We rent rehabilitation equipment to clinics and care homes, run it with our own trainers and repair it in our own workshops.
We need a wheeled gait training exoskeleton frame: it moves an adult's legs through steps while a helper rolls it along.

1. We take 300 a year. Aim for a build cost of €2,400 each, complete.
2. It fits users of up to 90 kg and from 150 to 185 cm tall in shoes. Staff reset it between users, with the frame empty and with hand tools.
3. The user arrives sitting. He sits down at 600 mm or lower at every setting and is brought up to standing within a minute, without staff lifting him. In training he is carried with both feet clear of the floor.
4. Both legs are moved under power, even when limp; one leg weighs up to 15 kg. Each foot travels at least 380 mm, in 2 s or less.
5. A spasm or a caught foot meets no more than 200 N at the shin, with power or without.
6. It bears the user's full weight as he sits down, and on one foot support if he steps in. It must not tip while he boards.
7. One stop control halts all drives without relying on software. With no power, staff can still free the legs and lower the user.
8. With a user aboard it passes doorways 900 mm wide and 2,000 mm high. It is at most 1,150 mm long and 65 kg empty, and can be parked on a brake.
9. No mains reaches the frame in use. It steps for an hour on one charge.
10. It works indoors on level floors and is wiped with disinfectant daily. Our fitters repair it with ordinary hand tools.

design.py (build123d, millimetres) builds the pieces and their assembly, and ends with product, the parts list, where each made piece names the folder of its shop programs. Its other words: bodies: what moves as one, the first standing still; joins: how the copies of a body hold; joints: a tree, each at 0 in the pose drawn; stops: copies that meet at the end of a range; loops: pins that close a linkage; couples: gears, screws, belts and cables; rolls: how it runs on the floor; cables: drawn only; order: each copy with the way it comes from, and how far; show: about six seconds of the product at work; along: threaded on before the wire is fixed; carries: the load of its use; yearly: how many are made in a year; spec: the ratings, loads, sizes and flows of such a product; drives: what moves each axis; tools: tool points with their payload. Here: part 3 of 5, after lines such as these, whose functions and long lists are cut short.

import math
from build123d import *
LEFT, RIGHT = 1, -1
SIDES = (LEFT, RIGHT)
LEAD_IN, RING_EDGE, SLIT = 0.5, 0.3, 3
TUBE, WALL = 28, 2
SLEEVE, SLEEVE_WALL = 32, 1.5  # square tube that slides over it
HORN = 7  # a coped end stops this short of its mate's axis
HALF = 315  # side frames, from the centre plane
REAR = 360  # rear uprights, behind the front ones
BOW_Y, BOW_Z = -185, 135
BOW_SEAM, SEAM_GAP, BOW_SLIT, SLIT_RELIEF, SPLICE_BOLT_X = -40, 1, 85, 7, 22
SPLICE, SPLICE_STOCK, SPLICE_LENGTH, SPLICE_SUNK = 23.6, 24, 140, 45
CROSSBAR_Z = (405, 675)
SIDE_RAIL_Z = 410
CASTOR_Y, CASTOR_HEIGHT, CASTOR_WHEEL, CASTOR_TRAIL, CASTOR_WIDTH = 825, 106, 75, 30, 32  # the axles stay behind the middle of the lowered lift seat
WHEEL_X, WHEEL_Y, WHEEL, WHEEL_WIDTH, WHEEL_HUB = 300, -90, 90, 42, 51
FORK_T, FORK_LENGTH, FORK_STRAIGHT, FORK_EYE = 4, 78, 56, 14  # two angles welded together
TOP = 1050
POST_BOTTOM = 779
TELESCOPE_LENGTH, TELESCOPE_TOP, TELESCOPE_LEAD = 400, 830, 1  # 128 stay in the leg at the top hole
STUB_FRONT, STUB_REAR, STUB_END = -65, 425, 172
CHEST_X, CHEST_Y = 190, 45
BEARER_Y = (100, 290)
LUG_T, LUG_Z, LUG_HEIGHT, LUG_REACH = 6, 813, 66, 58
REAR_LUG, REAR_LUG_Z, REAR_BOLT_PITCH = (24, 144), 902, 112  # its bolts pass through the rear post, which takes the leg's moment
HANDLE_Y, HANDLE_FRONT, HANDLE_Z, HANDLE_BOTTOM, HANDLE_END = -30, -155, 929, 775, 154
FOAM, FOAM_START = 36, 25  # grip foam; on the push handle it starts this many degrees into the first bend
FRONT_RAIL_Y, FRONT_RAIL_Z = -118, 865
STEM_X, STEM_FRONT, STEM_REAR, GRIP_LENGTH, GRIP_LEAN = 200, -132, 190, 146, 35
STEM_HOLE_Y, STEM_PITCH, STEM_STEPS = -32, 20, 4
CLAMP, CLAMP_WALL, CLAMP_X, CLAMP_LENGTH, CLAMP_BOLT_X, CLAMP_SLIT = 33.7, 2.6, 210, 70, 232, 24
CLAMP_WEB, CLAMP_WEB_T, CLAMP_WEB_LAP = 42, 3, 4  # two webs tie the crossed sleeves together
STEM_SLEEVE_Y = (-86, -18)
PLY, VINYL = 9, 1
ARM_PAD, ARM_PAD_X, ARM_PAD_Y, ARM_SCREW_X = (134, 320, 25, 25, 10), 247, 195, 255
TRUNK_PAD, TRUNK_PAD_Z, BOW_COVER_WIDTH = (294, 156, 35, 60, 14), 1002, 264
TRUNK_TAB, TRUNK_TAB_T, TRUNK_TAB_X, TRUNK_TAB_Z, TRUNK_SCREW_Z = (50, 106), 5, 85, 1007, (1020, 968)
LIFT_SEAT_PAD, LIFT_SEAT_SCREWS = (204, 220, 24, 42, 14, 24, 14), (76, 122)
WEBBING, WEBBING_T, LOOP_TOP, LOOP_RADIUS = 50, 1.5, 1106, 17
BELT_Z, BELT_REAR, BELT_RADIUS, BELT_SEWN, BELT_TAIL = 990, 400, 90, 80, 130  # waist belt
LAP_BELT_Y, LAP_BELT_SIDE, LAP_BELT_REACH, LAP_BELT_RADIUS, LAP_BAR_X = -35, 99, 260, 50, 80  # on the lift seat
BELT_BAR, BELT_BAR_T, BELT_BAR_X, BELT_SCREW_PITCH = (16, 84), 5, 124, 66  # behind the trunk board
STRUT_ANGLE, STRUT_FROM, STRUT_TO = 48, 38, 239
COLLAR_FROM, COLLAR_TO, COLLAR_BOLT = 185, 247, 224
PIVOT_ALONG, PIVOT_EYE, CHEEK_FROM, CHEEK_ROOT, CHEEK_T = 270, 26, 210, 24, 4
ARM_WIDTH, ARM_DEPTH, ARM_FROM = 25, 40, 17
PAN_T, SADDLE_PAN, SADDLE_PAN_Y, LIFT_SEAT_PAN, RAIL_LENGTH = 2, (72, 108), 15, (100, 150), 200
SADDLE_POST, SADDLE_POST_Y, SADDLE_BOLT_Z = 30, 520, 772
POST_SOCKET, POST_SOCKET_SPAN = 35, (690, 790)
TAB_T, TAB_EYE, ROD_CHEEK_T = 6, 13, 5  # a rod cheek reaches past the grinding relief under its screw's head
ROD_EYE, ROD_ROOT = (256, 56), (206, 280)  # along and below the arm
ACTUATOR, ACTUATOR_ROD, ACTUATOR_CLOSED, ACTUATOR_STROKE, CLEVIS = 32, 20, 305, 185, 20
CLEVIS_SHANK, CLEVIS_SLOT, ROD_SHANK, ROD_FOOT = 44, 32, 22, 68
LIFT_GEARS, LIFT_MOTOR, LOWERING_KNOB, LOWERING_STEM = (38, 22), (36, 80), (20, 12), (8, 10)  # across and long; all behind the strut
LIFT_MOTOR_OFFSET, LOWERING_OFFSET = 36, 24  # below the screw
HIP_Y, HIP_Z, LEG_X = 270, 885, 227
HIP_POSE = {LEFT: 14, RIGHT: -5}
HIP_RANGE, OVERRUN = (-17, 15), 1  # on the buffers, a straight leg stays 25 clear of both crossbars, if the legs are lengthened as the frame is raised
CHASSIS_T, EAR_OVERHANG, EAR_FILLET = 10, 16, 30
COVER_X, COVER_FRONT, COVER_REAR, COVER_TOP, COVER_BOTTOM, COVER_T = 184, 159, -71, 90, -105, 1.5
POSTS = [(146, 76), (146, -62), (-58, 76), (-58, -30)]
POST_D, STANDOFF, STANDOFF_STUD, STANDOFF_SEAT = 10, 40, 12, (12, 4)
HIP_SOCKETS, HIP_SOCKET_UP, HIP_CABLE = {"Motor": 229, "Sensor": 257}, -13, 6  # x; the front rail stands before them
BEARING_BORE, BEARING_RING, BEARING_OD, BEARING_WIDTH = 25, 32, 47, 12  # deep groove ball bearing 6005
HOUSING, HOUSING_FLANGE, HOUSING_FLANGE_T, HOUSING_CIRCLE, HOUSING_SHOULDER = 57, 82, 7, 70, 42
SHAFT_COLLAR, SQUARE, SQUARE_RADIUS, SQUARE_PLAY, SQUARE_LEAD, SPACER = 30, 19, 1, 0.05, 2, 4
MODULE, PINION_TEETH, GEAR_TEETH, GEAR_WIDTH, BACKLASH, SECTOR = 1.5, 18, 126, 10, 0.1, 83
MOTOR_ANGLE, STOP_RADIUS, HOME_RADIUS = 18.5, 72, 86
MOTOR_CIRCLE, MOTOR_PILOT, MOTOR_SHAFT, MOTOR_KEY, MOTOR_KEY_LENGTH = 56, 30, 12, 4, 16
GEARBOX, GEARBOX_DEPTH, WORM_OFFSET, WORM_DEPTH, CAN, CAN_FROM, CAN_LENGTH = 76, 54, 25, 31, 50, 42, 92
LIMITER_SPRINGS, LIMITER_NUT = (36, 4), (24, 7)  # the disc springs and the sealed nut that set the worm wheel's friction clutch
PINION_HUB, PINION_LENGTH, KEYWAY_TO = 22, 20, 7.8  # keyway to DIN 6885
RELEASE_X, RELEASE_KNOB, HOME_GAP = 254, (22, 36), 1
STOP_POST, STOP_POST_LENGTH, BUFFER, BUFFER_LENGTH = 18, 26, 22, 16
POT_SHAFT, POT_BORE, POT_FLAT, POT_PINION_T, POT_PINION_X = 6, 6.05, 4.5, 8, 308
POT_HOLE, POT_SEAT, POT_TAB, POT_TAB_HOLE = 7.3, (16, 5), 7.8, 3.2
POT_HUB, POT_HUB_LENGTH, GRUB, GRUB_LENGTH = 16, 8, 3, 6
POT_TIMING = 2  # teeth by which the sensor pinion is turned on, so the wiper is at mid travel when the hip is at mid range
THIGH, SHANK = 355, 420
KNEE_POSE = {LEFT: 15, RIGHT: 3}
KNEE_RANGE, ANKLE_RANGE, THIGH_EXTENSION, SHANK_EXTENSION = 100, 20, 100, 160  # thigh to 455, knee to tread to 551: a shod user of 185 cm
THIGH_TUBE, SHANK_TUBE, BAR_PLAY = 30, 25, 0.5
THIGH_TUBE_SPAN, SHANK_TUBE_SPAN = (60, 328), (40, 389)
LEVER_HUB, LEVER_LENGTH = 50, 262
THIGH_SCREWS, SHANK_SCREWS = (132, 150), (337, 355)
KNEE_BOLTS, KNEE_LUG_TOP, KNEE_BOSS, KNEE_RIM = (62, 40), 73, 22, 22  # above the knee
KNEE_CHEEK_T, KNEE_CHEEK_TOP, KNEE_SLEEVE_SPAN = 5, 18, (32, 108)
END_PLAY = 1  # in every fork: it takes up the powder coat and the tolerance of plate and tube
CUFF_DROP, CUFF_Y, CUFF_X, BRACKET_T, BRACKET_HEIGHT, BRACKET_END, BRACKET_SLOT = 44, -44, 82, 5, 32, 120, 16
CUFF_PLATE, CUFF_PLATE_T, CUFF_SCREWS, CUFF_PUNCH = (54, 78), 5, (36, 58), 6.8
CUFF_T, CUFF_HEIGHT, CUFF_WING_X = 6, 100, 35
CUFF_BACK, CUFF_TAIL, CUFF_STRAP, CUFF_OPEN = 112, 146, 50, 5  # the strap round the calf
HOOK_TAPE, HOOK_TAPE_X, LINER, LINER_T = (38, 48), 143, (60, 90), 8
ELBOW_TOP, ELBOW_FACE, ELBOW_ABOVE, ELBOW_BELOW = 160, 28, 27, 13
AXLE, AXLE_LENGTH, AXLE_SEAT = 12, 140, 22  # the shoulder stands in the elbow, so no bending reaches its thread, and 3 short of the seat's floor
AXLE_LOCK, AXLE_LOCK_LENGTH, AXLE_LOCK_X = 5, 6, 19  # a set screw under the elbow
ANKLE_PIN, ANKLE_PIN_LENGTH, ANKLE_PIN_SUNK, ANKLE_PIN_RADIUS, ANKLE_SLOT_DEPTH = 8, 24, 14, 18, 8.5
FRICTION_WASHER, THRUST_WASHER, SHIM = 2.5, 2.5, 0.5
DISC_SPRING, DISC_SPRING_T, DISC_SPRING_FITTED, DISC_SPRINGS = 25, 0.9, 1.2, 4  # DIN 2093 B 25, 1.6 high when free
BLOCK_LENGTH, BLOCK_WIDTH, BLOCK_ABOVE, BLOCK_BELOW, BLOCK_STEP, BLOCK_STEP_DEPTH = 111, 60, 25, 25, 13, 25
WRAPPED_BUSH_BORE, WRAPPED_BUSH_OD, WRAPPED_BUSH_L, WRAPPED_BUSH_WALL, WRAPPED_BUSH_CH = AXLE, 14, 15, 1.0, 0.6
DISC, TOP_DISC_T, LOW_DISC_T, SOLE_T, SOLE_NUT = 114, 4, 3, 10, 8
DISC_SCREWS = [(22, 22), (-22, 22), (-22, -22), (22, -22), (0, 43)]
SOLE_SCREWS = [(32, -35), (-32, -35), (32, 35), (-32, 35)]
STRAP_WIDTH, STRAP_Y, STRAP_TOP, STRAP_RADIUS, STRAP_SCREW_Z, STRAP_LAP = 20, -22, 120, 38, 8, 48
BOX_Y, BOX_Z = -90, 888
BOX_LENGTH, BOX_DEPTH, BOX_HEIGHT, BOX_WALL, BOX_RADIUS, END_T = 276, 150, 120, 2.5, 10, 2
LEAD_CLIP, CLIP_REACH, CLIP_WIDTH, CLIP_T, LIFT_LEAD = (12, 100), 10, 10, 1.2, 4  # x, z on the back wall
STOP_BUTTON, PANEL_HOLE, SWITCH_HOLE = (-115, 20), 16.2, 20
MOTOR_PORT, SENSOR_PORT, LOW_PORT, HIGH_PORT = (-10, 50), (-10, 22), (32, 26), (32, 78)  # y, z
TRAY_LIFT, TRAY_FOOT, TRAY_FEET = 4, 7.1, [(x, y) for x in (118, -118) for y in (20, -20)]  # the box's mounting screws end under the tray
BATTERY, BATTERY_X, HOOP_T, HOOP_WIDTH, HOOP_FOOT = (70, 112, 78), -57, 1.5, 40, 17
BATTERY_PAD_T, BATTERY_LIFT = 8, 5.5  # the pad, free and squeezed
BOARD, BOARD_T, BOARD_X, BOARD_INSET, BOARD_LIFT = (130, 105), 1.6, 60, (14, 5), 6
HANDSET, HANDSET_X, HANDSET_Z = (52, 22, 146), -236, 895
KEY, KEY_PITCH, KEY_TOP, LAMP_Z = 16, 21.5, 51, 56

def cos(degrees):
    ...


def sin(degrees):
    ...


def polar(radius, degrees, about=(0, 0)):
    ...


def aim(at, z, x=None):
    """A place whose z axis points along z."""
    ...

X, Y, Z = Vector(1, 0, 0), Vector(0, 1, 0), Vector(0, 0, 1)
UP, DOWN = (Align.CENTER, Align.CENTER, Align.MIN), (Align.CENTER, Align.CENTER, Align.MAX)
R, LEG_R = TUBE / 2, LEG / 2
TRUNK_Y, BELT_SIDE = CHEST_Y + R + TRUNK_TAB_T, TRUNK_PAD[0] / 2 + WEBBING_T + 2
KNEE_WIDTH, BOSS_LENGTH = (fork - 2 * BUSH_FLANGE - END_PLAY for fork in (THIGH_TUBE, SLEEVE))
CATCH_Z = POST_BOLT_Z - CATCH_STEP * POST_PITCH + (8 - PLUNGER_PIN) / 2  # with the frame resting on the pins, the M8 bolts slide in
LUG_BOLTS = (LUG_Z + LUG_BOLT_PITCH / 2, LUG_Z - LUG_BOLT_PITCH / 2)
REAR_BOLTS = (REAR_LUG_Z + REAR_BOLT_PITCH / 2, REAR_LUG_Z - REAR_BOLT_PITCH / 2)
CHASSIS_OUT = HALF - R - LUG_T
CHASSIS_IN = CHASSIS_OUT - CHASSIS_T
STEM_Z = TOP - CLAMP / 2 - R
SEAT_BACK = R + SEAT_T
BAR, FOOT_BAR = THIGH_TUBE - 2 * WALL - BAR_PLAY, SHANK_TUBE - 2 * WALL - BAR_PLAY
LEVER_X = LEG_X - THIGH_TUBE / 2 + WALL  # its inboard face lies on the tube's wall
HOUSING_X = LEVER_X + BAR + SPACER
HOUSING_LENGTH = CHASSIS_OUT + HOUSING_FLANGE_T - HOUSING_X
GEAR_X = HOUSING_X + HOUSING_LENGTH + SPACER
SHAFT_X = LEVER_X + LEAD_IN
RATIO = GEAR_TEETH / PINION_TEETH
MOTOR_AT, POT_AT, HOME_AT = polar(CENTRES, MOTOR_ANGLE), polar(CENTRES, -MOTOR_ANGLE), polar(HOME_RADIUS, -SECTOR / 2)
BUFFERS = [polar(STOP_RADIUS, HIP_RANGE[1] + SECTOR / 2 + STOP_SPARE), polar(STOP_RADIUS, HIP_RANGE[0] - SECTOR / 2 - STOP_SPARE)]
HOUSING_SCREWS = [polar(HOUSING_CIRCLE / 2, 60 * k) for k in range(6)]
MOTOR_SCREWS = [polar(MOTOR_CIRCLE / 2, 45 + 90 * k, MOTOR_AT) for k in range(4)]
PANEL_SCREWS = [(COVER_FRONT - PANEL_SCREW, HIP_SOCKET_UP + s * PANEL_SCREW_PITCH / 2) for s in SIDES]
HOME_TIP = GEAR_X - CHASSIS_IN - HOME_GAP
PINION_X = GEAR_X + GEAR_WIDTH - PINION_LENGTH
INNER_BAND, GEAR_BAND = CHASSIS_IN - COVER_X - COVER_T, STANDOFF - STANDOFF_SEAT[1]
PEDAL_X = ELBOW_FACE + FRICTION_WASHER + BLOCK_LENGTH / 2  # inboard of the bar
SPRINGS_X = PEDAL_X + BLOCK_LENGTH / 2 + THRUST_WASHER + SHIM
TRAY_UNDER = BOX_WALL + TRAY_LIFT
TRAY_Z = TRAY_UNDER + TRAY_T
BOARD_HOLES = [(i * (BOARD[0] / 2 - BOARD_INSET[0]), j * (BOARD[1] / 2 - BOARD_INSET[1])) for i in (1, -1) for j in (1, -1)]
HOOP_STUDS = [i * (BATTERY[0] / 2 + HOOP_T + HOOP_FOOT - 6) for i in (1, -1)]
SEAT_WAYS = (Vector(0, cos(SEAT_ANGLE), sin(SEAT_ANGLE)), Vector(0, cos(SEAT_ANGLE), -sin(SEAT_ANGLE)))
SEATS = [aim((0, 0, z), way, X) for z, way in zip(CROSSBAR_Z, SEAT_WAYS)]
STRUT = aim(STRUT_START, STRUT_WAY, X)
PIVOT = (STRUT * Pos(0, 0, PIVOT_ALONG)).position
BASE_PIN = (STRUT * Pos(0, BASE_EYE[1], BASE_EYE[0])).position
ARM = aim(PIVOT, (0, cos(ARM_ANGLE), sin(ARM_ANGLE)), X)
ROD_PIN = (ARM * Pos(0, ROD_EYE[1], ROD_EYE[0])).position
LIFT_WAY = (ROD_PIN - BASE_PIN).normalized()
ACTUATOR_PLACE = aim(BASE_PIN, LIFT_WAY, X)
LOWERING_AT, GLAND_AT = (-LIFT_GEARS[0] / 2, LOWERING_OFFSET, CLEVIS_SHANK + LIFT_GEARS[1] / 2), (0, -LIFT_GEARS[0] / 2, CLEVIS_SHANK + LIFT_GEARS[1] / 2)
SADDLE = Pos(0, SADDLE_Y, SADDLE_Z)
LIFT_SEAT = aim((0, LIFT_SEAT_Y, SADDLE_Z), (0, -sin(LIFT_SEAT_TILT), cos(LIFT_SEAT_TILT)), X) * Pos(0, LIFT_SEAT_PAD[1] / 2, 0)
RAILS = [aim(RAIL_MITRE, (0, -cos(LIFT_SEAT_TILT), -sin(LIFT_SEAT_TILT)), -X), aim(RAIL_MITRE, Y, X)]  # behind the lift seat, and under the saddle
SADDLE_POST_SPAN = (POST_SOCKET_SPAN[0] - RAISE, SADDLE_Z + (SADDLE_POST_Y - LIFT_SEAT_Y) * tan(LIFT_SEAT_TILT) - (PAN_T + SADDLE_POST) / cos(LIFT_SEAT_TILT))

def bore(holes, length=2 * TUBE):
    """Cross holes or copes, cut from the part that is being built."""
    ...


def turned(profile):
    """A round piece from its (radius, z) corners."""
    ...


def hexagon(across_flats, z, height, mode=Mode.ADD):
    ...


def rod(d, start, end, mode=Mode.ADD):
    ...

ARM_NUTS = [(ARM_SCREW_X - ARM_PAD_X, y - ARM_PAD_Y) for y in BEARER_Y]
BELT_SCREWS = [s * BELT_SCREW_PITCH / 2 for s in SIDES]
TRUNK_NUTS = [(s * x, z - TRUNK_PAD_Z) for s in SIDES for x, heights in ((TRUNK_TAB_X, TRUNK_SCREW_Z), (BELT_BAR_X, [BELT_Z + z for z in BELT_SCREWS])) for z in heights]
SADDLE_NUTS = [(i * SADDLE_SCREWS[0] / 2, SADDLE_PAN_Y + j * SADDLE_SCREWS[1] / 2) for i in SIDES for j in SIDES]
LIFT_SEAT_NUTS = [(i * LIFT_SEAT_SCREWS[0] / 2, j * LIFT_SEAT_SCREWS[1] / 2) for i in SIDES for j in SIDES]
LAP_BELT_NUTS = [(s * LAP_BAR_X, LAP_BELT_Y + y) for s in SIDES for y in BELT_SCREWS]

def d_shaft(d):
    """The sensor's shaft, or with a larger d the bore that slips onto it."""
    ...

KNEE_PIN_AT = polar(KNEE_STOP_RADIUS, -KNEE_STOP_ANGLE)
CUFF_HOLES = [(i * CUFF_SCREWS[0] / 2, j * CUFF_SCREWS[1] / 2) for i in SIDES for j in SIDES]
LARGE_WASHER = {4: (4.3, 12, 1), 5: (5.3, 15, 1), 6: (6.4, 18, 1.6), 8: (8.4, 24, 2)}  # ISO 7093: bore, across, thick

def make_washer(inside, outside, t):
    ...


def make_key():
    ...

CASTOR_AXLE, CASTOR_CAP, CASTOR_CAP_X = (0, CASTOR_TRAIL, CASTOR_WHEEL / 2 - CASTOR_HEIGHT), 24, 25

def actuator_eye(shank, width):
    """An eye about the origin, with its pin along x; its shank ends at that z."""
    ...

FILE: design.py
def make_actuator_case():
    """The gear housing, the screw's tube, and the motor under it."""
    with BuildPart() as case:
        with BuildSketch(Plane.XY.offset(CLEVIS_SHANK)):
            with Locations((0, LIFT_MOTOR_OFFSET / 2)):
                SlotCenterToCenter(LIFT_MOTOR_OFFSET, LIFT_GEARS[0], rotation=90)
        extrude(amount=LIFT_GEARS[1])
        with Locations((0, LIFT_MOTOR_OFFSET, CLEVIS_SHANK + LIFT_GEARS[1])):
            Cylinder(LIFT_MOTOR[0] / 2, LIFT_MOTOR[1], align=UP)
        fillet(case.edges().group_by(Axis.Z)[-1], 5)
        rod(ACTUATOR, CLEVIS_SHANK, ACTUATOR_CLOSED - ROD_SHANK - 2)
        chamfer(case.edges().group_by(Axis.Z)[-1], 3)
        rod(ACTUATOR_ROD + 0.1, ROD_FOOT - 1, ACTUATOR_CLOSED, Mode.SUBTRACT)
        bore([(LOWERING_AT, X, LOWERING_STEM[0])], 2 * LOWERING_STEM[1])
    return case.part


def make_lowering_knob():
    """Pulled, it frees the screw from its brake, and the user's weight lowers him against a centrifugal governor, without power."""
    across, high = LOWERING_KNOB
    with BuildPart() as knob:
        rod(across, high / 2, high)
        fillet(knob.edges().group_by(Axis.Z)[-1], 2)
        rod(LOWERING_STEM[0], -LOWERING_STEM[1], high / 2)
    return knob.part


def make_actuator_rod():
    with BuildPart() as piece:
        rod(ACTUATOR_ROD, ROD_FOOT - ACTUATOR_CLOSED, -ROD_SHANK)
        add(actuator_eye(-ROD_SHANK, ARM_WIDTH - END_PLAY))
    return piece.part


MOTOR_THREAD, RELEASE_TOP = 12, COVER_TOP - 6


def make_left_gearmotor():
    """Worm gearbox, torque limiter, can and release rod, drawn like the chassis."""
    u, v = MOTOR_AT
    with BuildPart() as motor:
        with Locations(aim((0, -u, v), -X)):
            Cylinder(GEARBOX / 2, GEARBOX_DEPTH, align=UP)
            Cylinder(MOTOR_PILOT / 2, CHASSIS_T - 1, align=DOWN)
        chamfer(motor.edges().group_by(Axis.X)[0], 4)
        with Locations(aim((-GEARBOX_DEPTH, -u, v), -X)):
            Cylinder(LIMITER_SPRINGS[0] / 2, LIMITER_SPRINGS[1], align=UP)
            hexagon(LIMITER_NUT[0], LIMITER_SPRINGS[1], LIMITER_NUT[1])
        with Locations(aim((-WORM_DEPTH, -u - 25, v + WORM_OFFSET), Y)):
            Cylinder(14, 25 + CAN_FROM, align=UP)
        with Locations(aim((-WORM_DEPTH, CAN_FROM - u, v + WORM_OFFSET), Y)):
            Cylinder(CAN / 2, CAN_LENGTH, align=UP)
        fillet(motor.edges().group_by(Axis.Y)[-1], 8)
        with Locations((RELEASE_X - CHASSIS_IN, -u, RELEASE_TOP)):
            Cylinder(6, 20, align=DOWN)
            Cylinder(3, 12, align=DOWN, mode=Mode.SUBTRACT)
        bore([((0, -a, b), X, 6) for a, b in MOTOR_SCREWS], 2 * MOTOR_THREAD)
        bore([((0, -u, v), X, 15.1)], 2 * 30)
    return motor.part


def make_right_gearmotor():
    return mirror(make_left_gearmotor(), Plane.YZ)


KEY_AT, KEY_DEPTH = PINION_LENGTH / 2, 2.5


def make_gearmotor_shaft():
    """Its shoulder is the origin; the keyway is at +x."""
    with BuildPart() as shaft:
        rod(15, CHASSIS_IN - PINION_X - 29.9, 0)
        rod(MOTOR_SHAFT - 0.02, 0, PINION_LENGTH - LEAD_IN)
        rod(5, PINION_LENGTH - 12, PINION_LENGTH, Mode.SUBTRACT)
        with Locations(aim((MOTOR_SHAFT / 2 - KEY_DEPTH, 0, KEY_AT), X, Z)):
            add(make_key(), mode=Mode.SUBTRACT)
    return shaft.part


def make_pot_body():
    with BuildPart() as body:
        rod(16.5, -8.5, 0)
        rod(7, 0, 8)
        rod(POT_SHAFT + 0.05, -4, 8, Mode.SUBTRACT)
        with Locations((0, -12, -3)):
            Box(15, 10, 1.5)
        with Locations((0, POT_TAB, -1)):  # locating tab
            Box(2.8, 0.9, 3.5, align=UP)
    return body.part


def make_pot_shaft():
    seat = POT_PINION_X - POT_HUB_LENGTH - CHASSIS_IN
    with BuildPart() as shaft:
        rod(POT_SHAFT, -3.9, seat)
        with BuildSketch(Plane.XY.offset(seat)):
            add(d_shaft(POT_SHAFT))
        extrude(amount=POT_HUB_LENGTH + POT_PINION_T - 1)
    return shaft.part


def make_panel_nut(d, flats, high):
    with BuildPart() as nut:
        hexagon(flats, 0, high)
        rod(d, 0, high, Mode.SUBTRACT)
    return nut.part


def make_home_sensor():
    """The chassis's inboard face is z = 0; two nuts set the gap to the sector."""
    with BuildPart() as sensor:
        rod(8, -22, HOME_TIP)
    return sensor.part


def make_buffer():
    return make_washer(STOP_POST, BUFFER, BUFFER_LENGTH)


def make_socket(pins):
    """GX16 panel socket: the panel's back is z = 0."""
    with BuildPart() as socket:
        rod(16, -7.5, 11.5)
        rod(19, -2.5, 0)
        rod(13.2, 1, 11.5, Mode.SUBTRACT)
        with Locations((0, 6.4, 1)):  # key
            Box(1.5, 1.6, 10, align=UP)
        with Locations(*[(*polar(3.8, 360 / pins * k), -7.5) for k in range(pins)]):
            Cylinder(0.75, 4.5, align=DOWN)
    return socket.part


def make_plug():
    """GX16 cable plug, its front end on z = 0."""
    with BuildPart() as plug:
        add(turned([(0, 0), (6.45, 0), (6.45, 10.5), (8, 10.5), (8, 3.5), (9.5, 3.5), (9.5, 14), (8.5, 14), (8.5, 26), (6, 30), (6, 39), (3.5, 39), (3.5, 26), (0, 26)]))
        with Locations((0, 6.4, 0)):
            Box(1.8, 2, 10.3, align=UP, mode=Mode.SUBTRACT)
    return plug.part


def make_stop_body():
    with BuildPart() as body:
        rod(20, 0, 5)
        rod(16, -10, 0)
        rod(15, -28, -10)
        rod(10.1, -2, 5, Mode.SUBTRACT)
        with Locations(*[(3 * i, 3 * j, -28) for i in SIDES for j in SIDES]):
            Box(0.5, 2.8, 6, align=DOWN)
    return body.part


def make_stop_head():
    with BuildPart() as head:
        rod(30, 15, 27)
        fillet(head.edges().group_by(Axis.Z)[-1], 5)
        rod(10, 2, 15)
    return head.part


def make_main_switch():
    with BuildPart() as switch:
        rod(23, 0, 2)
        rod(SWITCH_HOLE, -14, 0)
        rod(16.6, 2, 5)
        with Locations((0, 3.5, -14), (0, -3.5, -14)):
            Box(4.8, 0.8, 8, align=DOWN)
    return switch.part


def make_battery():
    with BuildPart() as pack:
        Box(*BATTERY, align=UP)
        fillet(pack.edges().filter_by(Axis.Y), 4)
    return pack.part


KEYS = [(i * KEY_PITCH / 2, KEY_TOP - j * KEY_PITCH) for i in SIDES for j in range(3)]


def make_handset():
    """Its back is on y = 0; a clip there takes the push handle."""
    width, thick, length = HANDSET
    hook = (FOAM / 2, HANDLE_Z - HANDSET_Z)
    with BuildPart() as handset:
        with BuildSketch(Plane.XZ) as outline:
            Polygon((width / 2, length / 2), (-width / 2, length / 2), (-width / 2, 14 - length / 2), (-14, -length / 2), (14, -length / 2), (width / 2, 14 - length / 2), align=None)
            fillet(outline.vertices(), 8)
        extrude(amount=thick)
        fillet(handset.edges().group_by(Axis.Y)[0], 3)
        with BuildSketch(Plane.YZ):
            with BuildLine():
                CenterArc(hook, FOAM / 2, -35, 215)
                CenterArc(hook, FOAM / 2 + 3, -35, 215)
                Line(polar(FOAM / 2, -35, hook), polar(FOAM / 2 + 3, -35, hook))
                Line(polar(FOAM / 2, 180, hook), polar(FOAM / 2 + 3, 180, hook))
            make_face()
        extrude(amount=12, both=True)
        with Locations((0, -thick / 2, -length / 2)):  # cord sleeve
            Cylinder(4, 12, align=DOWN)
    return handset.part


def make_handset_key():
    with BuildPart() as key:
        with BuildSketch():
            RectangleRounded(KEY, KEY, 4)
        extrude(amount=1.2)
    return key.part


def make_handset_lamp():
    with BuildPart() as lamp:
        rod(3, 0, 1.2)
        fillet(lamp.edges().group_by(Axis.Z)[-1], 0.8)
    return lamp.part


# ================================================================ putting it together
PLACES, BODIES, JOINS = {}, {"frame": []}, []
JOINTS, STOPS, COUPLES, DRIVES, TOOLS, WHEELS = [], [], [], [], [], []
NAME = {LEFT: "left", RIGHT: "right"}
ORIGIN = (0, 0, 0)
LYING = Location(Plane.YZ)  # a flat piece set upright, its x along y and its y along z
FORWARD = aim(ORIGIN, -X, -Y)  # the same, its x pointing forward


def xyz(vector):
    return [round(v, 4) + 0.0 for v in Vector(vector)]


def way_of(place, way=Z):
    """A direction of a place, in the product's frame."""
    return (place * Pos(way)).position - place.position


class Bench:
    """Pieces in the order in which they go together."""

    def __init__(self, name):
        self.name, self.steps = name, []

    def unit(self, parts, way, travel):
        """Pieces (name, place, body) that come in together."""
        copies = []
        for piece, place, body in parts:
            PLACES.setdefault(piece, []).append(place)
            copies.append(f"{piece}-{len(PLACES[piece])}")
            BODIES.setdefault(body, []).append(copies[-1])
        self.step(copies, way, travel)
        return copies

    def step(self, copies, way, travel):
        self.steps.append({"put": copies, "from": xyz(way), "travel": travel} if self.steps else {"put": copies})

    def put(self, piece, place, way=None, travel=45, body="frame", **joins):
        """One piece; it comes along its own z axis unless a way is given. weld=[copies] joins it to those."""
        copy, = self.unit([(piece, place, body)], way_of(place) if way is None else way, travel)
        JOINS.extend([copy, other, kind] for kind, others in joins.items() for other in others)
        return copy

    def instead(self, **how):
        """The last piece does not come in on one straight line."""
        self.steps[-1] = {"put": self.steps[-1]["put"], **how}

    def take(self, other, way, travel):
        """What was built aside on another bench."""
        first = not self.steps
        self.steps.append({"group": other.name, "steps": other.steps})
        self.steps.append({"put": ["@" + other.name]} if first else {"put": ["@" + other.name], "from": xyz(way), "travel": travel})

    def bolt(self, screw, nut, head, grip, body="frame"):
        """A screw whose head bears at head, and its nut beyond the grip."""
        copy = self.put(screw, head, travel=grip + 15, body=body)
        self.put(nut, head * aim((0, 0, -grip), -Z, X), travel=15, body=body)
        return copy

    def pivot(self, screw, middle, grip, body="frame", nut="Lock nut M8"):
        """A shoulder screw along the z axis of middle, and its nut."""
        copy = self.put(screw, middle * Pos(0, 0, -grip / 2), travel=grip + 15, body=body)
        self.put(nut, middle * aim((0, 0, -grip / 2), -Z, X), travel=15, body=body)
        return copy

    def bushes(self, piece, middle, width, seat, body):
        return [self.put(piece, middle * aim((0, 0, s * width / 2), s * Z, X), travel=18, body=body, press=[seat]) for s in SIDES]


def joint(name, kind, on, moves, at, axis, **more):
    JOINTS.append({"name": name, "type": kind, "on": on, "moves": moves, "at": xyz(at), "axis": xyz(axis), **more})


def stopped(name, ends, *between):
    STOPS.extend({"joint": name, "at": end, "between": list(pair)} for end, pair in zip(ends, between))


def catch_place(s):
    return aim((s * HALF, 0, CATCH_Z), Y, Z)


def side_frame(s):
    """MIG welded in a jig, then powder coated."""
    bench, here = Bench(f"{NAME[s]} side frame"), Pos(s * HALF, 0, 0)
    rail = bench.put("Side rail", here * aim((0, HORN, SIDE_RAIL_Z), Y, X))
    front = bench.put(f"{NAME[s].title()} front leg", here, -Y, 20, weld=[rail])
    rear = bench.put("Rear leg", here, Y, 20, weld=[rail])
    bench.put("Rear brace", here, (Y + Z).normalized(), 40, weld=[rear])
    for z, mates in zip(CROSSBAR_Z, ([front, rail], [front])):
        bench.put("Crossbar spigot", here * aim((-s * HORN, 0, z), -s * X, Y), weld=mates)
    bench.put("Catch boss", catch_place(s), travel=20, weld=[front])
    axle = Pos(s * WHEEL_X, WHEEL_Y, WHEEL / 2)
    outer = bench.put("Fork half", axle * Rot(0, 0, 90 - 90 * s), -Z, 20, weld=[front])
    bench.put("Fork half", axle * Rot(0, 0, 90 + 90 * s), -Z, 20, weld=[outer])
    bench.put("Castor insert", here * Pos(0, CASTOR_Y, CASTOR_HEIGHT), -Z, 30, weld=[rear])
    if s == RIGHT:
        bench.put("Bow splice", aim((BOW_SEAM - SPLICE_SUNK, BOW_Y, BOW_Z), X, Y), travel=60, weld=[front])
    return bench


def wheels(bench, s):
    axle, wheel = aim((s * WHEEL_X, WHEEL_Y, WHEEL / 2), s * X), f"{NAME[s]} wheel"
    _, _, tyre = bench.unit([("Wheel bearings", axle, "frame"), ("Wheel centre", axle, wheel), ("Wheel tyre", axle, wheel)], -Z, 70)
    bench.bolt("Wheel axle", "Dome nut M10", axle * Pos(0, 0, WHEEL_HUB / 2 + FORK_T), WHEEL_HUB + 2 * FORK_T)
    joint(wheel, "hinge", "frame", wheel, axle.position, X)
    head, castor, roller = Pos(s * HALF, CASTOR_Y, CASTOR_HEIGHT), f"{NAME[s]} castor", f"{NAME[s]} castor wheel"
    hub = head * aim(CASTOR_AXLE, X)
    caps = [("Castor cap", hub * aim((0, 0, k * CASTOR_CAP_X), k * Z), castor) for k in SIDES]
    tread = bench.unit([("Castor head", head, "frame"), ("Castor hood", head, castor), ("Castor wheel", hub, roller)] + caps, -Z, 30)[2]
    joint(castor, "hinge", "frame", castor, head.position, Z)
    joint(roller, "hinge", castor, roller, hub.position, X)
    WHEELS.extend([[wheel, tyre], [roller, tread]])


def saddle_foot():
    bench = Bench("saddle foot")
    seat = bench.put("Crossbar seat", SEATS[0])
    foot = bench.put("Strut foot", STRUT, weld=[seat])
    strut = bench.put("Strut", STRUT * Pos(0, 0, STRUT_FROM), travel=60, weld=[foot])
    bench.put("Base tab", STRUT * LYING, way_of(STRUT, Y), 20, weld=[foot])
    bench.put("Plug 28", STRUT * Pos(0, 0, STRUT_TO), travel=15, press=[strut])
    return bench

def saddle_head():
    bench = Bench("saddle head")
    seat = bench.put("Crossbar seat", SEATS[1])
    tie = bench.put("Saddle tie", SEATS[1] * Pos(0, 0, SEAT_BACK), weld=[seat])
    collar = bench.put("Strut collar", STRUT * Pos(0, 0, COLLAR_FROM), SEAT_WAYS[1], 30, weld=[tie])
    for s in SIDES:
        bench.put("Pivot cheek", STRUT * Pos(s * (SLEEVE + CHEEK_T) / 2, 0, PIVOT_ALONG) * LYING, s * X, 20, weld=[collar])
    return bench


def pad(name, title, place, nuts, body="frame"):
    """Tee nuts in a board, foam glued on, and vinyl drawn over both."""
    bench = Bench(name)
    board = bench.board = bench.put(f"{title} board", place, body=body)
    for x, y in nuts:
        bench.put("Tee nut", place * Pos(x, y, PLY), travel=12, body=body, press=[board])
    bench.put(f"{title} foam", place, body=body, glue=[board])
    bench.cover = bench.put(f"{title} cover", place, travel=50, body=body, glue=[board])  # it is turned under and stapled as well
    return bench


def saddle_arm():
    bench, across = Bench("saddle arm"), ARM * aim(ORIGIN, X)
    arm = bench.put("Saddle arm", ARM, body="saddle")
    boss = bench.put("Arm boss", across * Pos(0, 0, -BOSS_LENGTH / 2), way_of(ARM, -Z), 20, "saddle", weld=[arm])
    for s in SIDES:
        bench.put("Rod cheek", ARM * Pos(s * (ARM_WIDTH + ROD_CHEEK_T) / 2, 0, ROD_EYE[0]) * LYING, s * X, 20, "saddle", weld=[arm])
    bench.put("Post socket", Pos(0, SADDLE_POST_Y, 0), Y, 20, "saddle", weld=[arm])
    bench.bushes("Bush 10", across, BOSS_LENGTH, boss, "saddle")
    return bench


def belt(bench, name, place, bar_x, reach, body="frame"):
    """Two halves and their buckle; place lies on the board's back, with y toward the buckle."""
    bench.put("Belt buckle", place * aim((0, reach + 1.5 * WEBBING_T + 0.1, 0), Y, X), body=body)
    for s in SIDES:
        bench.put(name, place * Rot(0, 90 - 90 * s, 0), body=body)
        bench.instead(in_place="threaded")
        bar = place * aim((s * bar_x, -WEBBING_T, 0), -Y, X)
        bench.put("Belt bar", bar, way_of(place, -Z), 90, body)
        for z in BELT_SCREWS:
            bench.put("Screw M6x16", bar * Pos(0, z, BELT_BAR_T), travel=20, body=body)


def saddle():
    """The user boards the level lift seat astride the saddle; as the arm rises the seat stands him up, and the saddle takes his weight."""
    bench = Bench("saddle")
    upper = bench.put("Saddle rail", RAILS[0], body="saddle")
    lower = bench.put("Saddle rail", RAILS[1], -Y, 20, "saddle", weld=[upper])
    post = bench.put("Saddle post", Pos(0, SADDLE_POST_Y, 0), -Z, 20, "saddle", weld=[upper])
    for name, place, rail in (("Lift seat pan", LIFT_SEAT, upper), ("Saddle pan", SADDLE, lower)):
        bench.put(name, place * Pos(0, 0, -PAN_T), travel=20, body="saddle", weld=[rail])
    for place, rail in zip(RAILS, (upper, lower)):
        bench.put("Square plug", place * aim((0, 0, -RAIL_LENGTH), -Z, X), travel=15, body="saddle", press=[rail])
    bench.put("Square plug", aim((0, SADDLE_POST_Y, SADDLE_POST_SPAN[0]), -Z, X), travel=15, body="saddle", press=[post])
    seat = pad("lift seat pad", "Lift seat", LIFT_SEAT, LIFT_SEAT_NUTS + LAP_BELT_NUTS, "saddle")
    belt(seat, "Lap belt", LIFT_SEAT * Pos(0, LAP_BELT_Y, 0) * Rot(90, 0, 0), LAP_BAR_X, LAP_BELT_REACH, "saddle")
    for cushion, place, screws in ((seat, LIFT_SEAT, LIFT_SEAT_NUTS), (pad("saddle pad", "Saddle", SADDLE, SADDLE_NUTS, "saddle"), SADDLE, SADDLE_NUTS)):
        bench.take(cushion, way_of(place), 30)
        for x, y in screws:
            bench.put("Screw M6x12", place * aim((x, y, -PAN_T), -Z), travel=15, body="saddle")
    TOOLS.append({"on": seat.cover, "at": xyz((LIFT_SEAT * Pos(0, 0, PLY + LIFT_SEAT_PAD[3] + VINYL - LIFT_SEAT_PAD[-1])).position), "payload_kg": 90})
    return bench


def saddle_lift(bench):
    bench.take(saddle_arm(), way_of(ARM), 80)
    bench.pivot("Pivot screw", aim(PIVOT, X), SLEEVE + 2 * CHEEK_T)
    case, ram = ACTUATOR_PLACE, aim(ROD_PIN, LIFT_WAY, X)
    fittings = [("Actuator clevis", case, "actuator"), ("Lowering knob", case * aim(LOWERING_AT, -X), "actuator")]
    unit = bench.unit([("Actuator case", case, "actuator"), ("Actuator rod", ram, "actuator rod")] + fittings, way_of(case, Y), 60)[:2]
    bench.pivot("Clevis screw", aim(BASE_PIN, X), CLEVIS, "actuator")
    bench.pivot("Rod screw", aim(ROD_PIN, X), ARM_WIDTH + 2 * ROD_CHEEK_T, "saddle")
    bench.take(saddle(), Z, POST_SOCKET_SPAN[1] - SADDLE_POST_SPAN[0] + 10)
    bench.bolt("Bolt M8x45", "Lock nut M8", aim((POST_SOCKET / 2, SADDLE_POST_Y, SADDLE_BOLT_Z), X), POST_SOCKET, "saddle")
    joint("saddle", "hinge", "frame", "saddle", PIVOT, X)
    joint("actuator swing", "hinge", "frame", "actuator", BASE_PIN, X)
    joint("lift", "slide", "actuator", "actuator rod", ROD_PIN, LIFT_WAY, range=[-ACTUATOR_STROKE, 0])
    DRIVES.append({"joint": "lift", "by": unit, "rated": 3500, "peak": 4400, "speed": 4.5, "brake": True})  # a 90 kg user and the arm ask 2000 N at the lowest hole, and 2400 N at the highest


def upper_frame():
    """MIG welded in a jig, then powder coated."""
    bench = Bench("upper frame")
    bow = bench.put("Chest bow", Pos(0, 0, TOP))
    for s in SIDES:
        bench.put("Trunk tab", aim((s * TRUNK_TAB_X, CHEST_Y + R, TRUNK_TAB_Z), Y, -X), travel=20, weld=[bow])
        bearers = [bench.put("Pad bearer", aim((s * (CHEST_X + HORN), y, TOP), s * X, Z), weld=[bow]) for y in BEARER_Y]
        for y, bearer in zip(BEARER_Y, bearers):
            bench.put("Pad sleeve", Pos(s * ARM_SCREW_X, y, TOP - R), travel=35, weld=[bearer])
        rail = bench.put("Top rail", Pos(s * HALF, 0, TOP) * Rot(0, 90 - 90 * s, 0), (s * X + Y).normalized(), 30, weld=[bow] + bearers)
        for y, post_name, lug_name, lug_z, sleeves in ((0, "Post", "Front lug", LUG_Z, ()), (REAR, "Rear post", "Rear lug", REAR_LUG_Z, REAR_BOLTS)):
            post = bench.put(post_name, Pos(s * HALF, y, POST_BOTTOM), -Z, 20, weld=[rail])
            bench.put("Telescope", Pos(s * HALF, y, TELESCOPE_TOP - TELESCOPE_LENGTH), -Z, 60, weld=[post])
            for z in sleeves:
                bench.put("Handle sleeve", aim((s * (HALF - R), y, z), s * X), travel=35, weld=[post])
            bench.put(lug_name, aim((s * (CHASSIS_OUT + LUG_T / 2) - LUG_T / 2, y, lug_z), X, Y), -s * X, 20, weld=[post])
    return bench


def front_module():
    bench = Bench("front module")
    rail = bench.put("Front rail", Pos(0, 0, FRONT_RAIL_Z))
    bench.put("Box shelf", Pos(0, BOX_Y, BOX_Z), weld=[rail])
    handles = [bench.put(f"{NAME[s].title()} push handle", Pos(s * HALF, 0, 0), Y, 30, weld=[rail]) for s in SIDES]
    for s, handle in zip(SIDES, handles):
        for z in LUG_BOLTS:
            bench.put("Handle sleeve", aim((s * (HALF - R), HANDLE_Y, z), s * X), travel=35, weld=[handle])
    for s, handle in zip(SIDES, handles):
        bench.put("Plug 28", aim((s * HALF, HANDLE_Y, HANDLE_BOTTOM), -Z), travel=15, press=[handle])
        bench.foam = bench.put(f"{NAME[s].title()} handle foam", Pos(s * HALF, 0, 0), glue=[handle])
        bench.instead(along=handle)
        bench.put("Plug 28", aim((s * HANDLE_END, HANDLE_FRONT, HANDLE_Z), -s * X), travel=15, press=[handle])
    return bench


def stem_frame(s):
    return Pos(s * STEM_X, 0, STEM_Z) * Rot(0, -s * GRIP_LEAN, 0)


def grip_clamp(bench, s):
    clamp, lean = Bench(f"{NAME[s]} grip clamp"), stem_frame(s)
    sleeve = clamp.put("Clamp sleeve", aim((s * (CLAMP_X - CLAMP_LENGTH / 2), STUB_FRONT, TOP), s * X, Z))
    webs = [clamp.put("Clamp web", Pos(s * STEM_X + k * (TUBE + CLAMP_WEB_T) / 2, STUB_FRONT, TOP) * LYING, -Z, 25, weld=[sleeve]) for k in SIDES]
    clamp.put("Stem sleeve", lean * aim((0, STEM_SLEEVE_Y[0], 0), Y, s * X), -Z, 25, weld=webs)
    bench.take(clamp, -s * X, 80)
    bench.bolt("Screw M6x45", "Lock nut M6", aim((s * CLAMP_BOLT_X, STUB_FRONT - CLAMP / 2, TOP), -Y), CLAMP)
    rail = f"Top rail-{SIDES.index(s) + 1}"
    for y in (STUB_FRONT, STUB_REAR):
        bench.put("Plug 28", aim((s * STUB_END, y, TOP), -s * X), travel=15, press=[rail])


def grip(bench, s):
    """Four holes in its stem set the reach."""
    handle, lean = Bench(f"{NAME[s]} grip"), stem_frame(s)
    stem = handle.put("Grip stem", lean)
    handle.put("Grip foam", lean, glue=[stem])
    handle.instead(along=stem)
    handle.put("Plug 23", lean * Pos(0, STEM_FRONT, GRIP_LENGTH), travel=15, press=[stem])
    handle.put("Plug 23", lean * aim((0, STEM_REAR, 0), Y), travel=15, press=[stem])
    bench.take(handle, -Y, 300)
    bench.bolt("Screw M6x35", "Lock nut M6", lean * Pos(0, STEM_HOLE_Y, R), TUBE)


def arm_pads(bench):
    for s in SIDES:
        bench.take(pad(f"{NAME[s]} arm pad", "Arm", Pos(s * ARM_PAD_X, ARM_PAD_Y, TOP + R) * Rot(0, 0, 90 - 90 * s), ARM_NUTS), Z, 30)
        for y in BEARER_Y:
            bench.put("Screw M6x35", aim((s * ARM_SCREW_X, y, TOP - R), -Z), travel=40)


def trunk_pad(bench):
    trunk = pad("trunk pad", "Trunk", aim((0, TRUNK_Y, TRUNK_PAD_Z), Y, -X), TRUNK_NUTS)
    belt(trunk, "Waist belt", Pos(0, TRUNK_Y, BELT_Z), BELT_BAR_X, BELT_REAR - TRUNK_Y)
    bench.take(trunk, Y, 20)
    bench.instead(path=[[0, 20, 0], [0, 0, 250]])
    for s in SIDES:
        for z in TRUNK_SCREW_Z:
            head = aim((s * TRUNK_TAB_X, CHEST_Y + R, z), -Y)
            bench.put("Washer M6", head, travel=10)
            bench.put("Screw M6x16", head * Pos(0, 0, LARGE_WASHER[6][2]), travel=20)
    for piece, join in (("Bow cover", {"glue": [trunk.board]}), ("Trunk loop", {"sew": [trunk.cover]})):  # both close round the bow by hook and loop
        bench.put(piece, Pos(0, CHEST_Y, TOP), **join)
        bench.instead(in_place="tied")


def thigh_frame(s):
    return Pos(s * LEG_X, HIP_Y, HIP_Z) * Rot(-HIP_POSE[s], 0, 0)


def shank_frame(s):
    return thigh_frame(s) * Pos(0, 0, -THIGH) * Rot(KNEE_POSE[s], 0, 0)


def in_drive(s, x, place=(0, 0), way=1, spin=0):
    """A place in a hip drive: its z points outboard (way 1) or inboard, and its x lies spin degrees above forward."""
    return aim((s * x, HIP_Y - place[0], HIP_Z + place[1]), way * s * X, (0, -cos(spin), sin(spin)))


def mesh_spin(s, angle):
    """How a pinion at that angle about the hip stands, to mesh with the sector."""
    return angle + 180 + 180 / PINION_TEETH + (angle - HIP_POSE[s]) * RATIO


def hip_bearings(s, hip):
    """The outboard bearing is pressed into the housing, and the shaft into it; the inboard one is pressed onto the shaft and slides into its seat."""
    bench = Bench(f"{NAME[s]} hip bearings")
    bearing = lambda x, way: bench.unit([("Bearing inner ring", in_drive(s, x), hip), ("Bearing outer ring", in_drive(s, x), "frame")], way * s * X, 45)
    housing = bench.put("Bearing housing", in_drive(s, HOUSING_X))
    fixed = bearing(HOUSING_X + HOUSING_LENGTH - BEARING_WIDTH, 1)
    shaft = bench.put("Hip shaft", in_drive(s, SHAFT_X, spin=HIP_POSE[s]), -s * X, 90, hip)
    floating = bearing(HOUSING_X, -1)
    JOINS.extend([[fixed[1], housing, "press"], [fixed[0], shaft, "press"], [floating[0], shaft, "press"]])
    return bench


def drive_cover(s, title, band, band_place, lid_x):
    """A band and a lid, TIG welded along their edge and ground smooth."""
    bench = Bench(f"{NAME[s]} {title}")
    bench.band = bench.put(band, band_place)
    bench.put("Cover lid", Pos(s * (lid_x + COVER_T / 2) + COVER_T / 2, HIP_Y, HIP_Z) * FORWARD, math.copysign(1, lid_x - CHASSIS_IN) * s * X, 20, weld=[bench.band])
    return bench


def hip_port(s, name, outside=0):
    """A place before a socket of a hip drive, from its panel's inner face."""
    return aim((s * HIP_SOCKETS[name], HIP_Y - COVER_FRONT + END_T - outside, HIP_Z + HIP_SOCKET_UP), -Y, X)


def hip_drive(s):
    side, pose, handed = NAME[s], HIP_POSE[s], Pos(s * CHASSIS_IN, HIP_Y, HIP_Z)
    bench, hip, pinion_body, sensor_body = Bench(f"{side} hip drive"), f"{side} hip", f"{side} pinion", f"{side} sensor pinion"
    gear_face, out = GEAR_X + GEAR_WIDTH, s * X
    bench.put(f"{side.title()} chassis", handed)
    bench.take(hip_bearings(s, hip), out, 100)
    for place in HOUSING_SCREWS:
        bench.put("Screw M5x16", in_drive(s, CHASSIS_OUT + HOUSING_FLANGE_T, place), travel=20)

    motor = in_drive(s, PINION_X, MOTOR_AT, spin=mesh_spin(s, MOTOR_ANGLE))
    gearmotor = bench.unit([(f"{side.title()} gearmotor", handed, "frame"), ("Gearmotor shaft", motor, pinion_body)], -out, 40)
    for place in MOTOR_SCREWS:
        bench.put("Screw M6x20", in_drive(s, CHASSIS_OUT, place), travel=25)
    bench.put("Key", motor * aim((MOTOR_SHAFT / 2 - KEY_DEPTH, 0, KEY_AT), X, Z), travel=5, body=pinion_body)
    pinion = bench.put("Hip pinion", motor, travel=30, body=pinion_body)
    bench.put("Washer M5", motor * Pos(0, 0, PINION_LENGTH), travel=10, body=pinion_body)
    bench.put("Screw M5x12", motor * Pos(0, 0, PINION_LENGTH + LARGE_WASHER[5][2]), travel=15, body=pinion_body)

    # the sector is meshed so that the sensor shaft's flat faces the solder lugs with the hip at mid range
    wiper = in_drive(s, CHASSIS_IN, POT_AT, spin=mesh_spin(s, -MOTOR_ANGLE) + POT_TIMING * 360 / PINION_TEETH)
    bench.unit([("Angle sensor", in_drive(s, CHASSIS_IN, POT_AT, spin=-90 + 90 * s), "frame"), ("Angle sensor shaft", wiper, sensor_body)], -out, 30)
    bench.put("Angle sensor nut", in_drive(s, CHASSIS_OUT - POT_SEAT[1], POT_AT), travel=30)
    sensor_pinion = bench.put("Sensor pinion", wiper * Pos(0, 0, POT_PINION_X - CHASSIS_IN), travel=20, body=sensor_body)
    grub = aim((POT_FLAT - POT_SHAFT / 2 + GRUB_LENGTH, 0, POT_PINION_X - POT_HUB_LENGTH / 2 - CHASSIS_IN), X)
    bench.put("Set screw", wiper * grub, travel=8, body=sensor_body)
    bench.put("Home sensor", in_drive(s, CHASSIS_IN, HOME_AT), -out, 20)
    for x, way in ((CHASSIS_OUT, 1), (CHASSIS_IN, -1)):
        bench.put("Home sensor nut", in_drive(s, x, HOME_AT, way), travel=25)
    for place in BUFFERS:
        post = bench.put("Stop post", in_drive(s, CHASSIS_OUT, place), travel=15)
        bench.put("Buffer", in_drive(s, CHASSIS_OUT + STOP_POST_LENGTH - BUFFER_LENGTH, place), travel=20, glue=[post])
        bench.put("Bolt M8x35", in_drive(s, CHASSIS_OUT + STOP_POST_LENGTH, place), travel=40)
    bench.put("Socket panel", handed * Pos(0, -COVER_FRONT, HIP_SOCKET_UP) * Rot(0, 90 - 90 * s, 0), -out, 20)
    for place in PANEL_SCREWS:
        bench.put("Screw M4x10", in_drive(s, CHASSIS_IN - END_T, place, -1), travel=12)
    for name in HIP_SOCKETS:
        bench.put(f"{name} socket", hip_port(s, name), Y, 13)
        bench.put("Socket nut", hip_port(s, name, END_T), travel=12)

    thigh = thigh_frame(s)
    bench.put("Hip spacer", in_drive(s, GEAR_X - SPACER), travel=25, body=hip)
    sector = bench.put("Hip sector", in_drive(s, GEAR_X, spin=pose), travel=20, body=hip)
    bench.put("Hip spacer", in_drive(s, HOUSING_X, way=-1), travel=35, body=hip)
    lever = bench.put("Hip lever", thigh * aim((s * (LEVER_X + BAR / 2 - LEG_X) - BAR / 2, 0, 0), X, Y), -out, 30, hip)
    for x, way in ((gear_face, 1), (LEVER_X, -1)):
        bench.put("Washer M8", in_drive(s, x, way=way), travel=10, body=hip)
        bench.put("Bolt M8x20", in_drive(s, x + way * LARGE_WASHER[8][2], way=way), travel=25, body=hip)

    for place in POSTS:
        bench.put("Cover post", in_drive(s, CHASSIS_IN, place, -1), travel=20)
        bench.put("Standoff", in_drive(s, CHASSIS_OUT - STANDOFF_SEAT[1], place), travel=20)
    bench.take(drive_cover(s, "motor cover", f"{side.title()} cover band", handed, COVER_X), -out, INNER_BAND + 5)
    gear_band = Pos(s * (CHASSIS_OUT + GEAR_BAND / 2) + GEAR_BAND / 2, HIP_Y, HIP_Z) * FORWARD
    bench.take(drive_cover(s, "gear cover", "Gear band", gear_band, CHASSIS_OUT + GEAR_BAND), out, GEAR_BAND + 5)
    for place in POSTS:
        bench.put("Screw M4x8", in_drive(s, COVER_X, place, -1), travel=12)
        bench.put("Screw M4x8", in_drive(s, CHASSIS_OUT + GEAR_BAND + COVER_T, place), travel=12)
    bench.put("Release knob", Pos(s * RELEASE_X, HIP_Y - MOTOR_AT[0], HIP_Z + RELEASE_TOP), travel=20)

    joint(hip, "hinge", "frame", hip, thigh.position, -X, range=[end - pose for end in HIP_RANGE])
    for body, place, wheel in ((pinion_body, motor, pinion), (sensor_body, wiper, sensor_pinion)):
        joint(body, "hinge", "frame", body, place.position, -X)
        COUPLES.append({"follows": body, "drive": hip, "ratio": -RATIO, "between": [wheel, sector]})
    DRIVES.append({"joint": hip, "by": gearmotor, "rated": 54, "peak": 61, "speed": 25, "brake": True})  # 8 N m at 30 rpm, through 126 to 18; at the peak the limiter slips, driving or driven
    return bench, lever


def length_clamp(bench, s, name, frame, tube, tongue, screws, screw, body, extension):
    """Two screws, tightened to 10 N m, draw the nut strip in its window against the slotted tongue, and the tongue against the tube's inboard wall."""
    strip = bench.put("Nut strip", frame * aim((s * (tube / 2 - WALL - BAR_PLAY), 0, -sum(screws) / 2), s * X, Y), travel=10, body=body)
    heads = [bench.put(screw, frame * aim((-s * tube / 2, 0, -z), -s * X), travel=40, body=body) for z in screws]
    stopped(name, (0, extension), *[(head, tongue) for head in (heads if "thigh" in name else heads[::-1])])
    return strip


def bent(s):
    """A leg's length is set with the thigh plumb and the knee bent; the upper frame then goes up until the foot clears the floor."""
    return {f"{NAME[s]} hip": -HIP_POSE[s], f"{NAME[s]} knee": 60 - KNEE_POSE[s]}


def thigh_bar(bench, s, lever):
    frame, body, name = thigh_frame(s), f"{NAME[s]} thigh", f"{NAME[s]} thigh length"
    knee, down = frame * Pos(0, 0, -THIGH) * FORWARD, way_of(frame, -Z)
    bar = Bench(f"{NAME[s]} thigh bar")
    lug = bar.put("Knee lug", knee, body=body)
    bar.bushes("Bush 10", knee, KNEE_WIDTH, lug, body)
    bar.put("Thigh tube", frame * Rot(0, 0, 90 - 90 * s), travel=50, body=body)
    for z in KNEE_BOLTS:
        bar.bolt("Screw M6x35", "Dome nut M6", frame * aim((-s * THIGH_TUBE / 2, 0, z - THIGH), -s * X), THIGH_TUBE, body)
    bench.take(bar, down, LEVER_LENGTH - THIGH_TUBE_SPAN[0] + 5)
    strip = length_clamp(bench, s, name, frame, THIGH_TUBE, lever, THIGH_SCREWS, "Screw M6x35", body, THIGH_EXTENSION)
    joint(name, "slide", f"{NAME[s]} hip", body, frame.position, down, range=[0, THIGH_EXTENSION], holds_by=[strip, lever], after=bent(s))
    return lug


def pedal(s, place, body):
    bench = Bench(f"{NAME[s]} pedal")
    top, low = BLOCK_ABOVE + TOP_DISC_T, -BLOCK_BELOW - LOW_DISC_T
    bench.block = bench.put("Pedal block", place, body=body)
    bench.bushes("Bush 12", place * aim(ORIGIN, X), BLOCK_LENGTH - 2 * WRAPPED_BUSH_L, bench.block, body)
    under = Bench(f"{NAME[s]} sole")
    under.put("Lower disc", place * Pos(0, 0, low), body=body)
    under.put("Sole", place * Pos(0, 0, low - SOLE_T), way_of(place, -Z), 10, body)
    for x, y in SOLE_SCREWS:
        under.put("Sleeve nut M4", place * aim((x, y, low - SOLE_NUT), -Z), travel=12, body=body)  # its head is drawn in below the tread
        under.put("Screw M4x10", place * Pos(x, y, -BLOCK_BELOW), travel=12, body=body)
    bench.take(under, way_of(place, -Z), 20)
    bench.put("Disc spacer", place * Pos(*DISC_SCREWS[-1], -BLOCK_BELOW), body=body)
    bench.disc = bench.put("Foot disc", place * Pos(0, 0, BLOCK_ABOVE), body=body)
    for x, y in DISC_SCREWS:
        bench.bolt("Disc screw", "Lock nut M5", place * Pos(x, y, top), top - low, body)
    for end, strap in ((-s, "Hook strap"), (s, "Foot strap")):
        bench.put(strap, place * Pos(0, STRAP_Y, 0) * Rot(0, 0, 90 - 90 * end), travel=60, body=body)
        seat = place * aim((end * (BLOCK_LENGTH / 2 + WEBBING_T), STRAP_Y, STRAP_SCREW_Z), end * X)
        bench.put("Washer M4", seat, travel=10, body=body)
        bench.put("Screw M4x12", seat * Pos(0, 0, LARGE_WASHER[4][2]), travel=14, body=body)
    TOOLS.append({"on": bench.disc, "at": xyz((place * Pos(0, 0, top)).position), "payload_kg": 15})  # one leg of a 90 kg user
    return bench


def foot(s):
    """The axle is screwed in until the springs are 4.8 high, and locked. They press the pedal onto its friction washer with 700 N, for 3 N m:
    50 N at the rim turns it, and a user's weight tips it to the hardened stop. 0.4 of wear costs a fifth of that, and a quarter turn takes it up."""
    side, ankle = NAME[s], shank_frame(s) * Pos(0, 0, -SHANK)
    bench, body, plate, inboard = Bench(f"{side} foot"), f"{side} elbow", f"{side} foot plate", -s * X
    along = lambda x, z=0, way=1: ankle * aim((-s * x, 0, z), way * inboard)
    bench.elbow = bench.put("Foot elbow", ankle * aim(ORIGIN, s * Y, inboard), body=body)
    pin = bench.put("Ankle stop pin", along(ELBOW_FACE - ANKLE_PIN_SUNK, ANKLE_PIN_RADIUS), travel=20, body=body, press=[bench.elbow])
    lining = bench.put("Friction washer", along(ELBOW_FACE), travel=15, body=body, glue=[bench.elbow])
    tread = pedal(s, ankle * Pos(-s * PEDAL_X, 0, 0), plate)
    bench.take(tread, inboard, 20)
    bench.put("Thrust washer", along(PEDAL_X + BLOCK_LENGTH / 2), travel=10, body=plate)
    bench.put("Shim", along(PEDAL_X + BLOCK_LENGTH / 2 + THRUST_WASHER), travel=10, body=plate)
    for k in range(DISC_SPRINGS):
        bench.put("Disc spring", along(SPRINGS_X + (k + 1 - k % 2) * DISC_SPRING_FITTED, way=1 if k % 2 else -1), inboard, 10, body)
    bench.put("Foot axle", along(SPRINGS_X + DISC_SPRINGS * DISC_SPRING_FITTED - AXLE_LENGTH), travel=AXLE_LENGTH + 20, body=body)
    bench.put("Axle set screw", ankle * aim((-s * AXLE_LOCK_X, 0, -AXLE / 2 - AXLE_LOCK_LENGTH), -Z), travel=10, body=body)
    ends = [-ANKLE_RANGE, ANKLE_RANGE]
    joint(f"{side} ankle", "hinge", body, plate, ankle.position, -X, range=ends, holds_by=[lining, tread.block])
    stopped(f"{side} ankle", ends, (pin, tread.block), (pin, tread.block))
    return bench


def shank_bar(bench, s, lug):
    side, frame = NAME[s], shank_frame(s)
    bar, body, down = Bench(f"{side} shank bar"), f"{side} shank", way_of(frame, -Z)
    sleeve = bar.put("Knee sleeve", frame, body=body)
    bar.put("Shank tube", frame * Rot(0, 0, 90 - 90 * s), down, 75, body, weld=[sleeve])
    cheeks = [bar.put("Knee cheek", frame * Pos(k * s * (THIGH_TUBE + KNEE_CHEEK_T) / 2, 0, 0) * FORWARD, k * s * X, 20, body, weld=[sleeve]) for k in SIDES]
    middle = frame * Pos(0, 0, -CUFF_DROP)
    bracket = bar.put("Cuff bracket", middle * Rot(0, 90 - 90 * s, 0), -s * X, 20, body, weld=[cheeks[1]])
    knee, ends = f"{side} knee", [-KNEE_POSE[s], KNEE_RANGE - KNEE_POSE[s]]
    joint(knee, "hinge", f"{side} thigh", body, frame.position, X, range=ends, holds_by="load")  # free: the user's leg bends it
    length = len(JOINTS)
    low = foot(s)
    bar.take(low, down, SHANK_TUBE_SPAN[1] - ELBOW_TOP + 5)
    strip = length_clamp(bar, s, f"{side} shank length", frame, SHANK_TUBE, low.elbow, SHANK_SCREWS, "Screw M6x30", body, SHANK_EXTENSION)
    joint(f"{side} shank length", "slide", body, f"{side} elbow", frame.position, down, range=[0, SHANK_EXTENSION], holds_by=[strip, low.elbow], after=bent(s))
    JOINTS.insert(length, JOINTS.pop())

    bench.take(bar, down, 50)
    width = THIGH_TUBE + 2 * KNEE_CHEEK_T
    bench.pivot("Knee screw", frame * aim(ORIGIN, s * X), width, body, "Knee nut")
    pin = bench.put("Knee stop pin", frame * FORWARD * Pos(*KNEE_PIN_AT, -width / 2), s * X, 45, body, press=cheeks)
    stopped(knee, ends, (pin, lug), (pin, lug))

    cuff, cuff_body, face = Bench(f"{side} cuff"), f"{side} cuff", middle * aim((-s * CUFF_X, CUFF_Y, 0), Y, X)
    skin = CUFF_Y + CUFF_PLATE_T + CUFF_T
    wrap = cuff.put(f"{side.title()} cuff", middle, body=cuff_body)
    cuff.put("Hook tape", middle * aim((-s * HOOK_TAPE_X, skin, (CUFF_STRAP - CUFF_HEIGHT) / 2), Y, X), way_of(frame), 60, cuff_body, sew=[wrap])
    cuff.put("Cuff plate", face, way_of(face, -Z), 20, cuff_body)
    for x, y in CUFF_HOLES:
        cuff.put("Sleeve nut M5", face * Pos(x, y, CUFF_PLATE_T + CUFF_T), travel=10, body=cuff_body)
        cuff.put("Screw M5x10", face * aim((x, y, 0), -Z), travel=10, body=cuff_body)
    cuff.put("Cuff liner", face * Pos(0, 0, CUFF_PLATE_T + CUFF_T), travel=20, body=cuff_body, glue=[wrap])
    bench.take(cuff, way_of(face), 130)
    knob = bench.put("Cuff knob", face * aim((0, 0, -BRACKET_T), -Z), travel=15, body=cuff_body)
    joint(cuff_body, "slide", body, cuff_body, face.position, -s * X, range=[0, BRACKET_SLOT], holds_by=[knob, bracket])
    stopped(cuff_body, (0, BRACKET_SLOT), (knob, bracket), (knob, bracket))


BOX = Pos(0, BOX_Y, BOX_Z)
BOARD_PLACE = BOX * Pos(BOARD_X, 0, TRAY_UNDER + BOARD_LIFT)
CLIP_PLACE = BOX * aim((LEAD_CLIP[0], BOX_DEPTH / 2, LEAD_CLIP[1]), Y, X)
SOCKETS = {LEFT: [("Sensor", SENSOR_PORT), ("Motor", MOTOR_PORT), ("Lift", LOW_PORT), ("Charger", HIGH_PORT)], RIGHT: [("Sensor", SENSOR_PORT), ("Motor", MOTOR_PORT), ("Handset", HIGH_PORT)]}
PLUG_WAY_Z = 85  # the front plugs come in over the push handles
PINS = {"Lift": 2, "Charger": 3, "Motor": 4, "Sensor": 5, "Handset": 8}


def port(s, place, outside=0):
    """A place on an end of the control box, from the end plate's inner face."""
    return BOX * aim((s * (BOX_LENGTH / 2 + outside), *place), s * X, Y)


def tray():
    bench = Bench("tray")
    sheet = bench.put("Tray", BOX * Pos(0, 0, TRAY_UNDER))
    for x, y in TRAY_FEET:
        bench.put("Tray foot", BOX * Pos(x, y, BOX_WALL), travel=10, press=[sheet])
    for x, y in BOARD_HOLES:
        bench.put("Board standoff", BOX * Pos(BOARD_X + x, y, TRAY_UNDER), -Z, 12, press=[sheet])
    for x in HOOP_STUDS:
        bench.put("Hoop stud", BOX * Pos(BATTERY_X + x, 0, TRAY_UNDER), -Z, 12, press=[sheet])
    floor = BOX * Pos(BATTERY_X, 0, TRAY_Z)
    bench.put("Battery pad", floor, glue=[sheet])
    bench.put("Battery", floor * Pos(0, 0, BATTERY_LIFT))
    bench.put("Battery hoop", floor, travel=90)
    for x in HOOP_STUDS:
        bench.put("Lock nut M4", floor * Pos(x, 0, HOOP_T), travel=10)
    bench.put("Control board", BOARD_PLACE)
    for x, y in BOARD_HOLES:
        bench.put("Screw M3x6", BOARD_PLACE * Pos(x, y, BOARD_T), travel=10)
    return bench


def end_panel(s):
    bench = Bench(f"{NAME[s]} end panel")
    plate = bench.put(f"{NAME[s].title()} end plate", BOX * Pos(s * (BOX_LENGTH + END_T) / 2, 0, 0) * LYING)
    for name, place in SOCKETS[s]:
        bench.put(f"{name} socket", port(s, place), -s * X, 15)
        bench.put("Socket nut", port(s, place, END_T), travel=12)
    if s == RIGHT:
        bench.put("Main switch", port(s, LOW_PORT, END_T), travel=25, snap=[plate])
    return bench


def box_lid():
    bench, button = Bench("box lid"), BOX * Pos(*STOP_BUTTON, BOX_HEIGHT)
    bench.put("Box lid", BOX * Pos(0, 0, BOX_HEIGHT))
    bench.unit([(f"Stop button {part}", button * Pos(0, 0, END_T), "frame") for part in ("body", "head")], Z, 40)
    bench.put("Stop button nut", button * aim(ORIGIN, -Z), travel=35)
    return bench
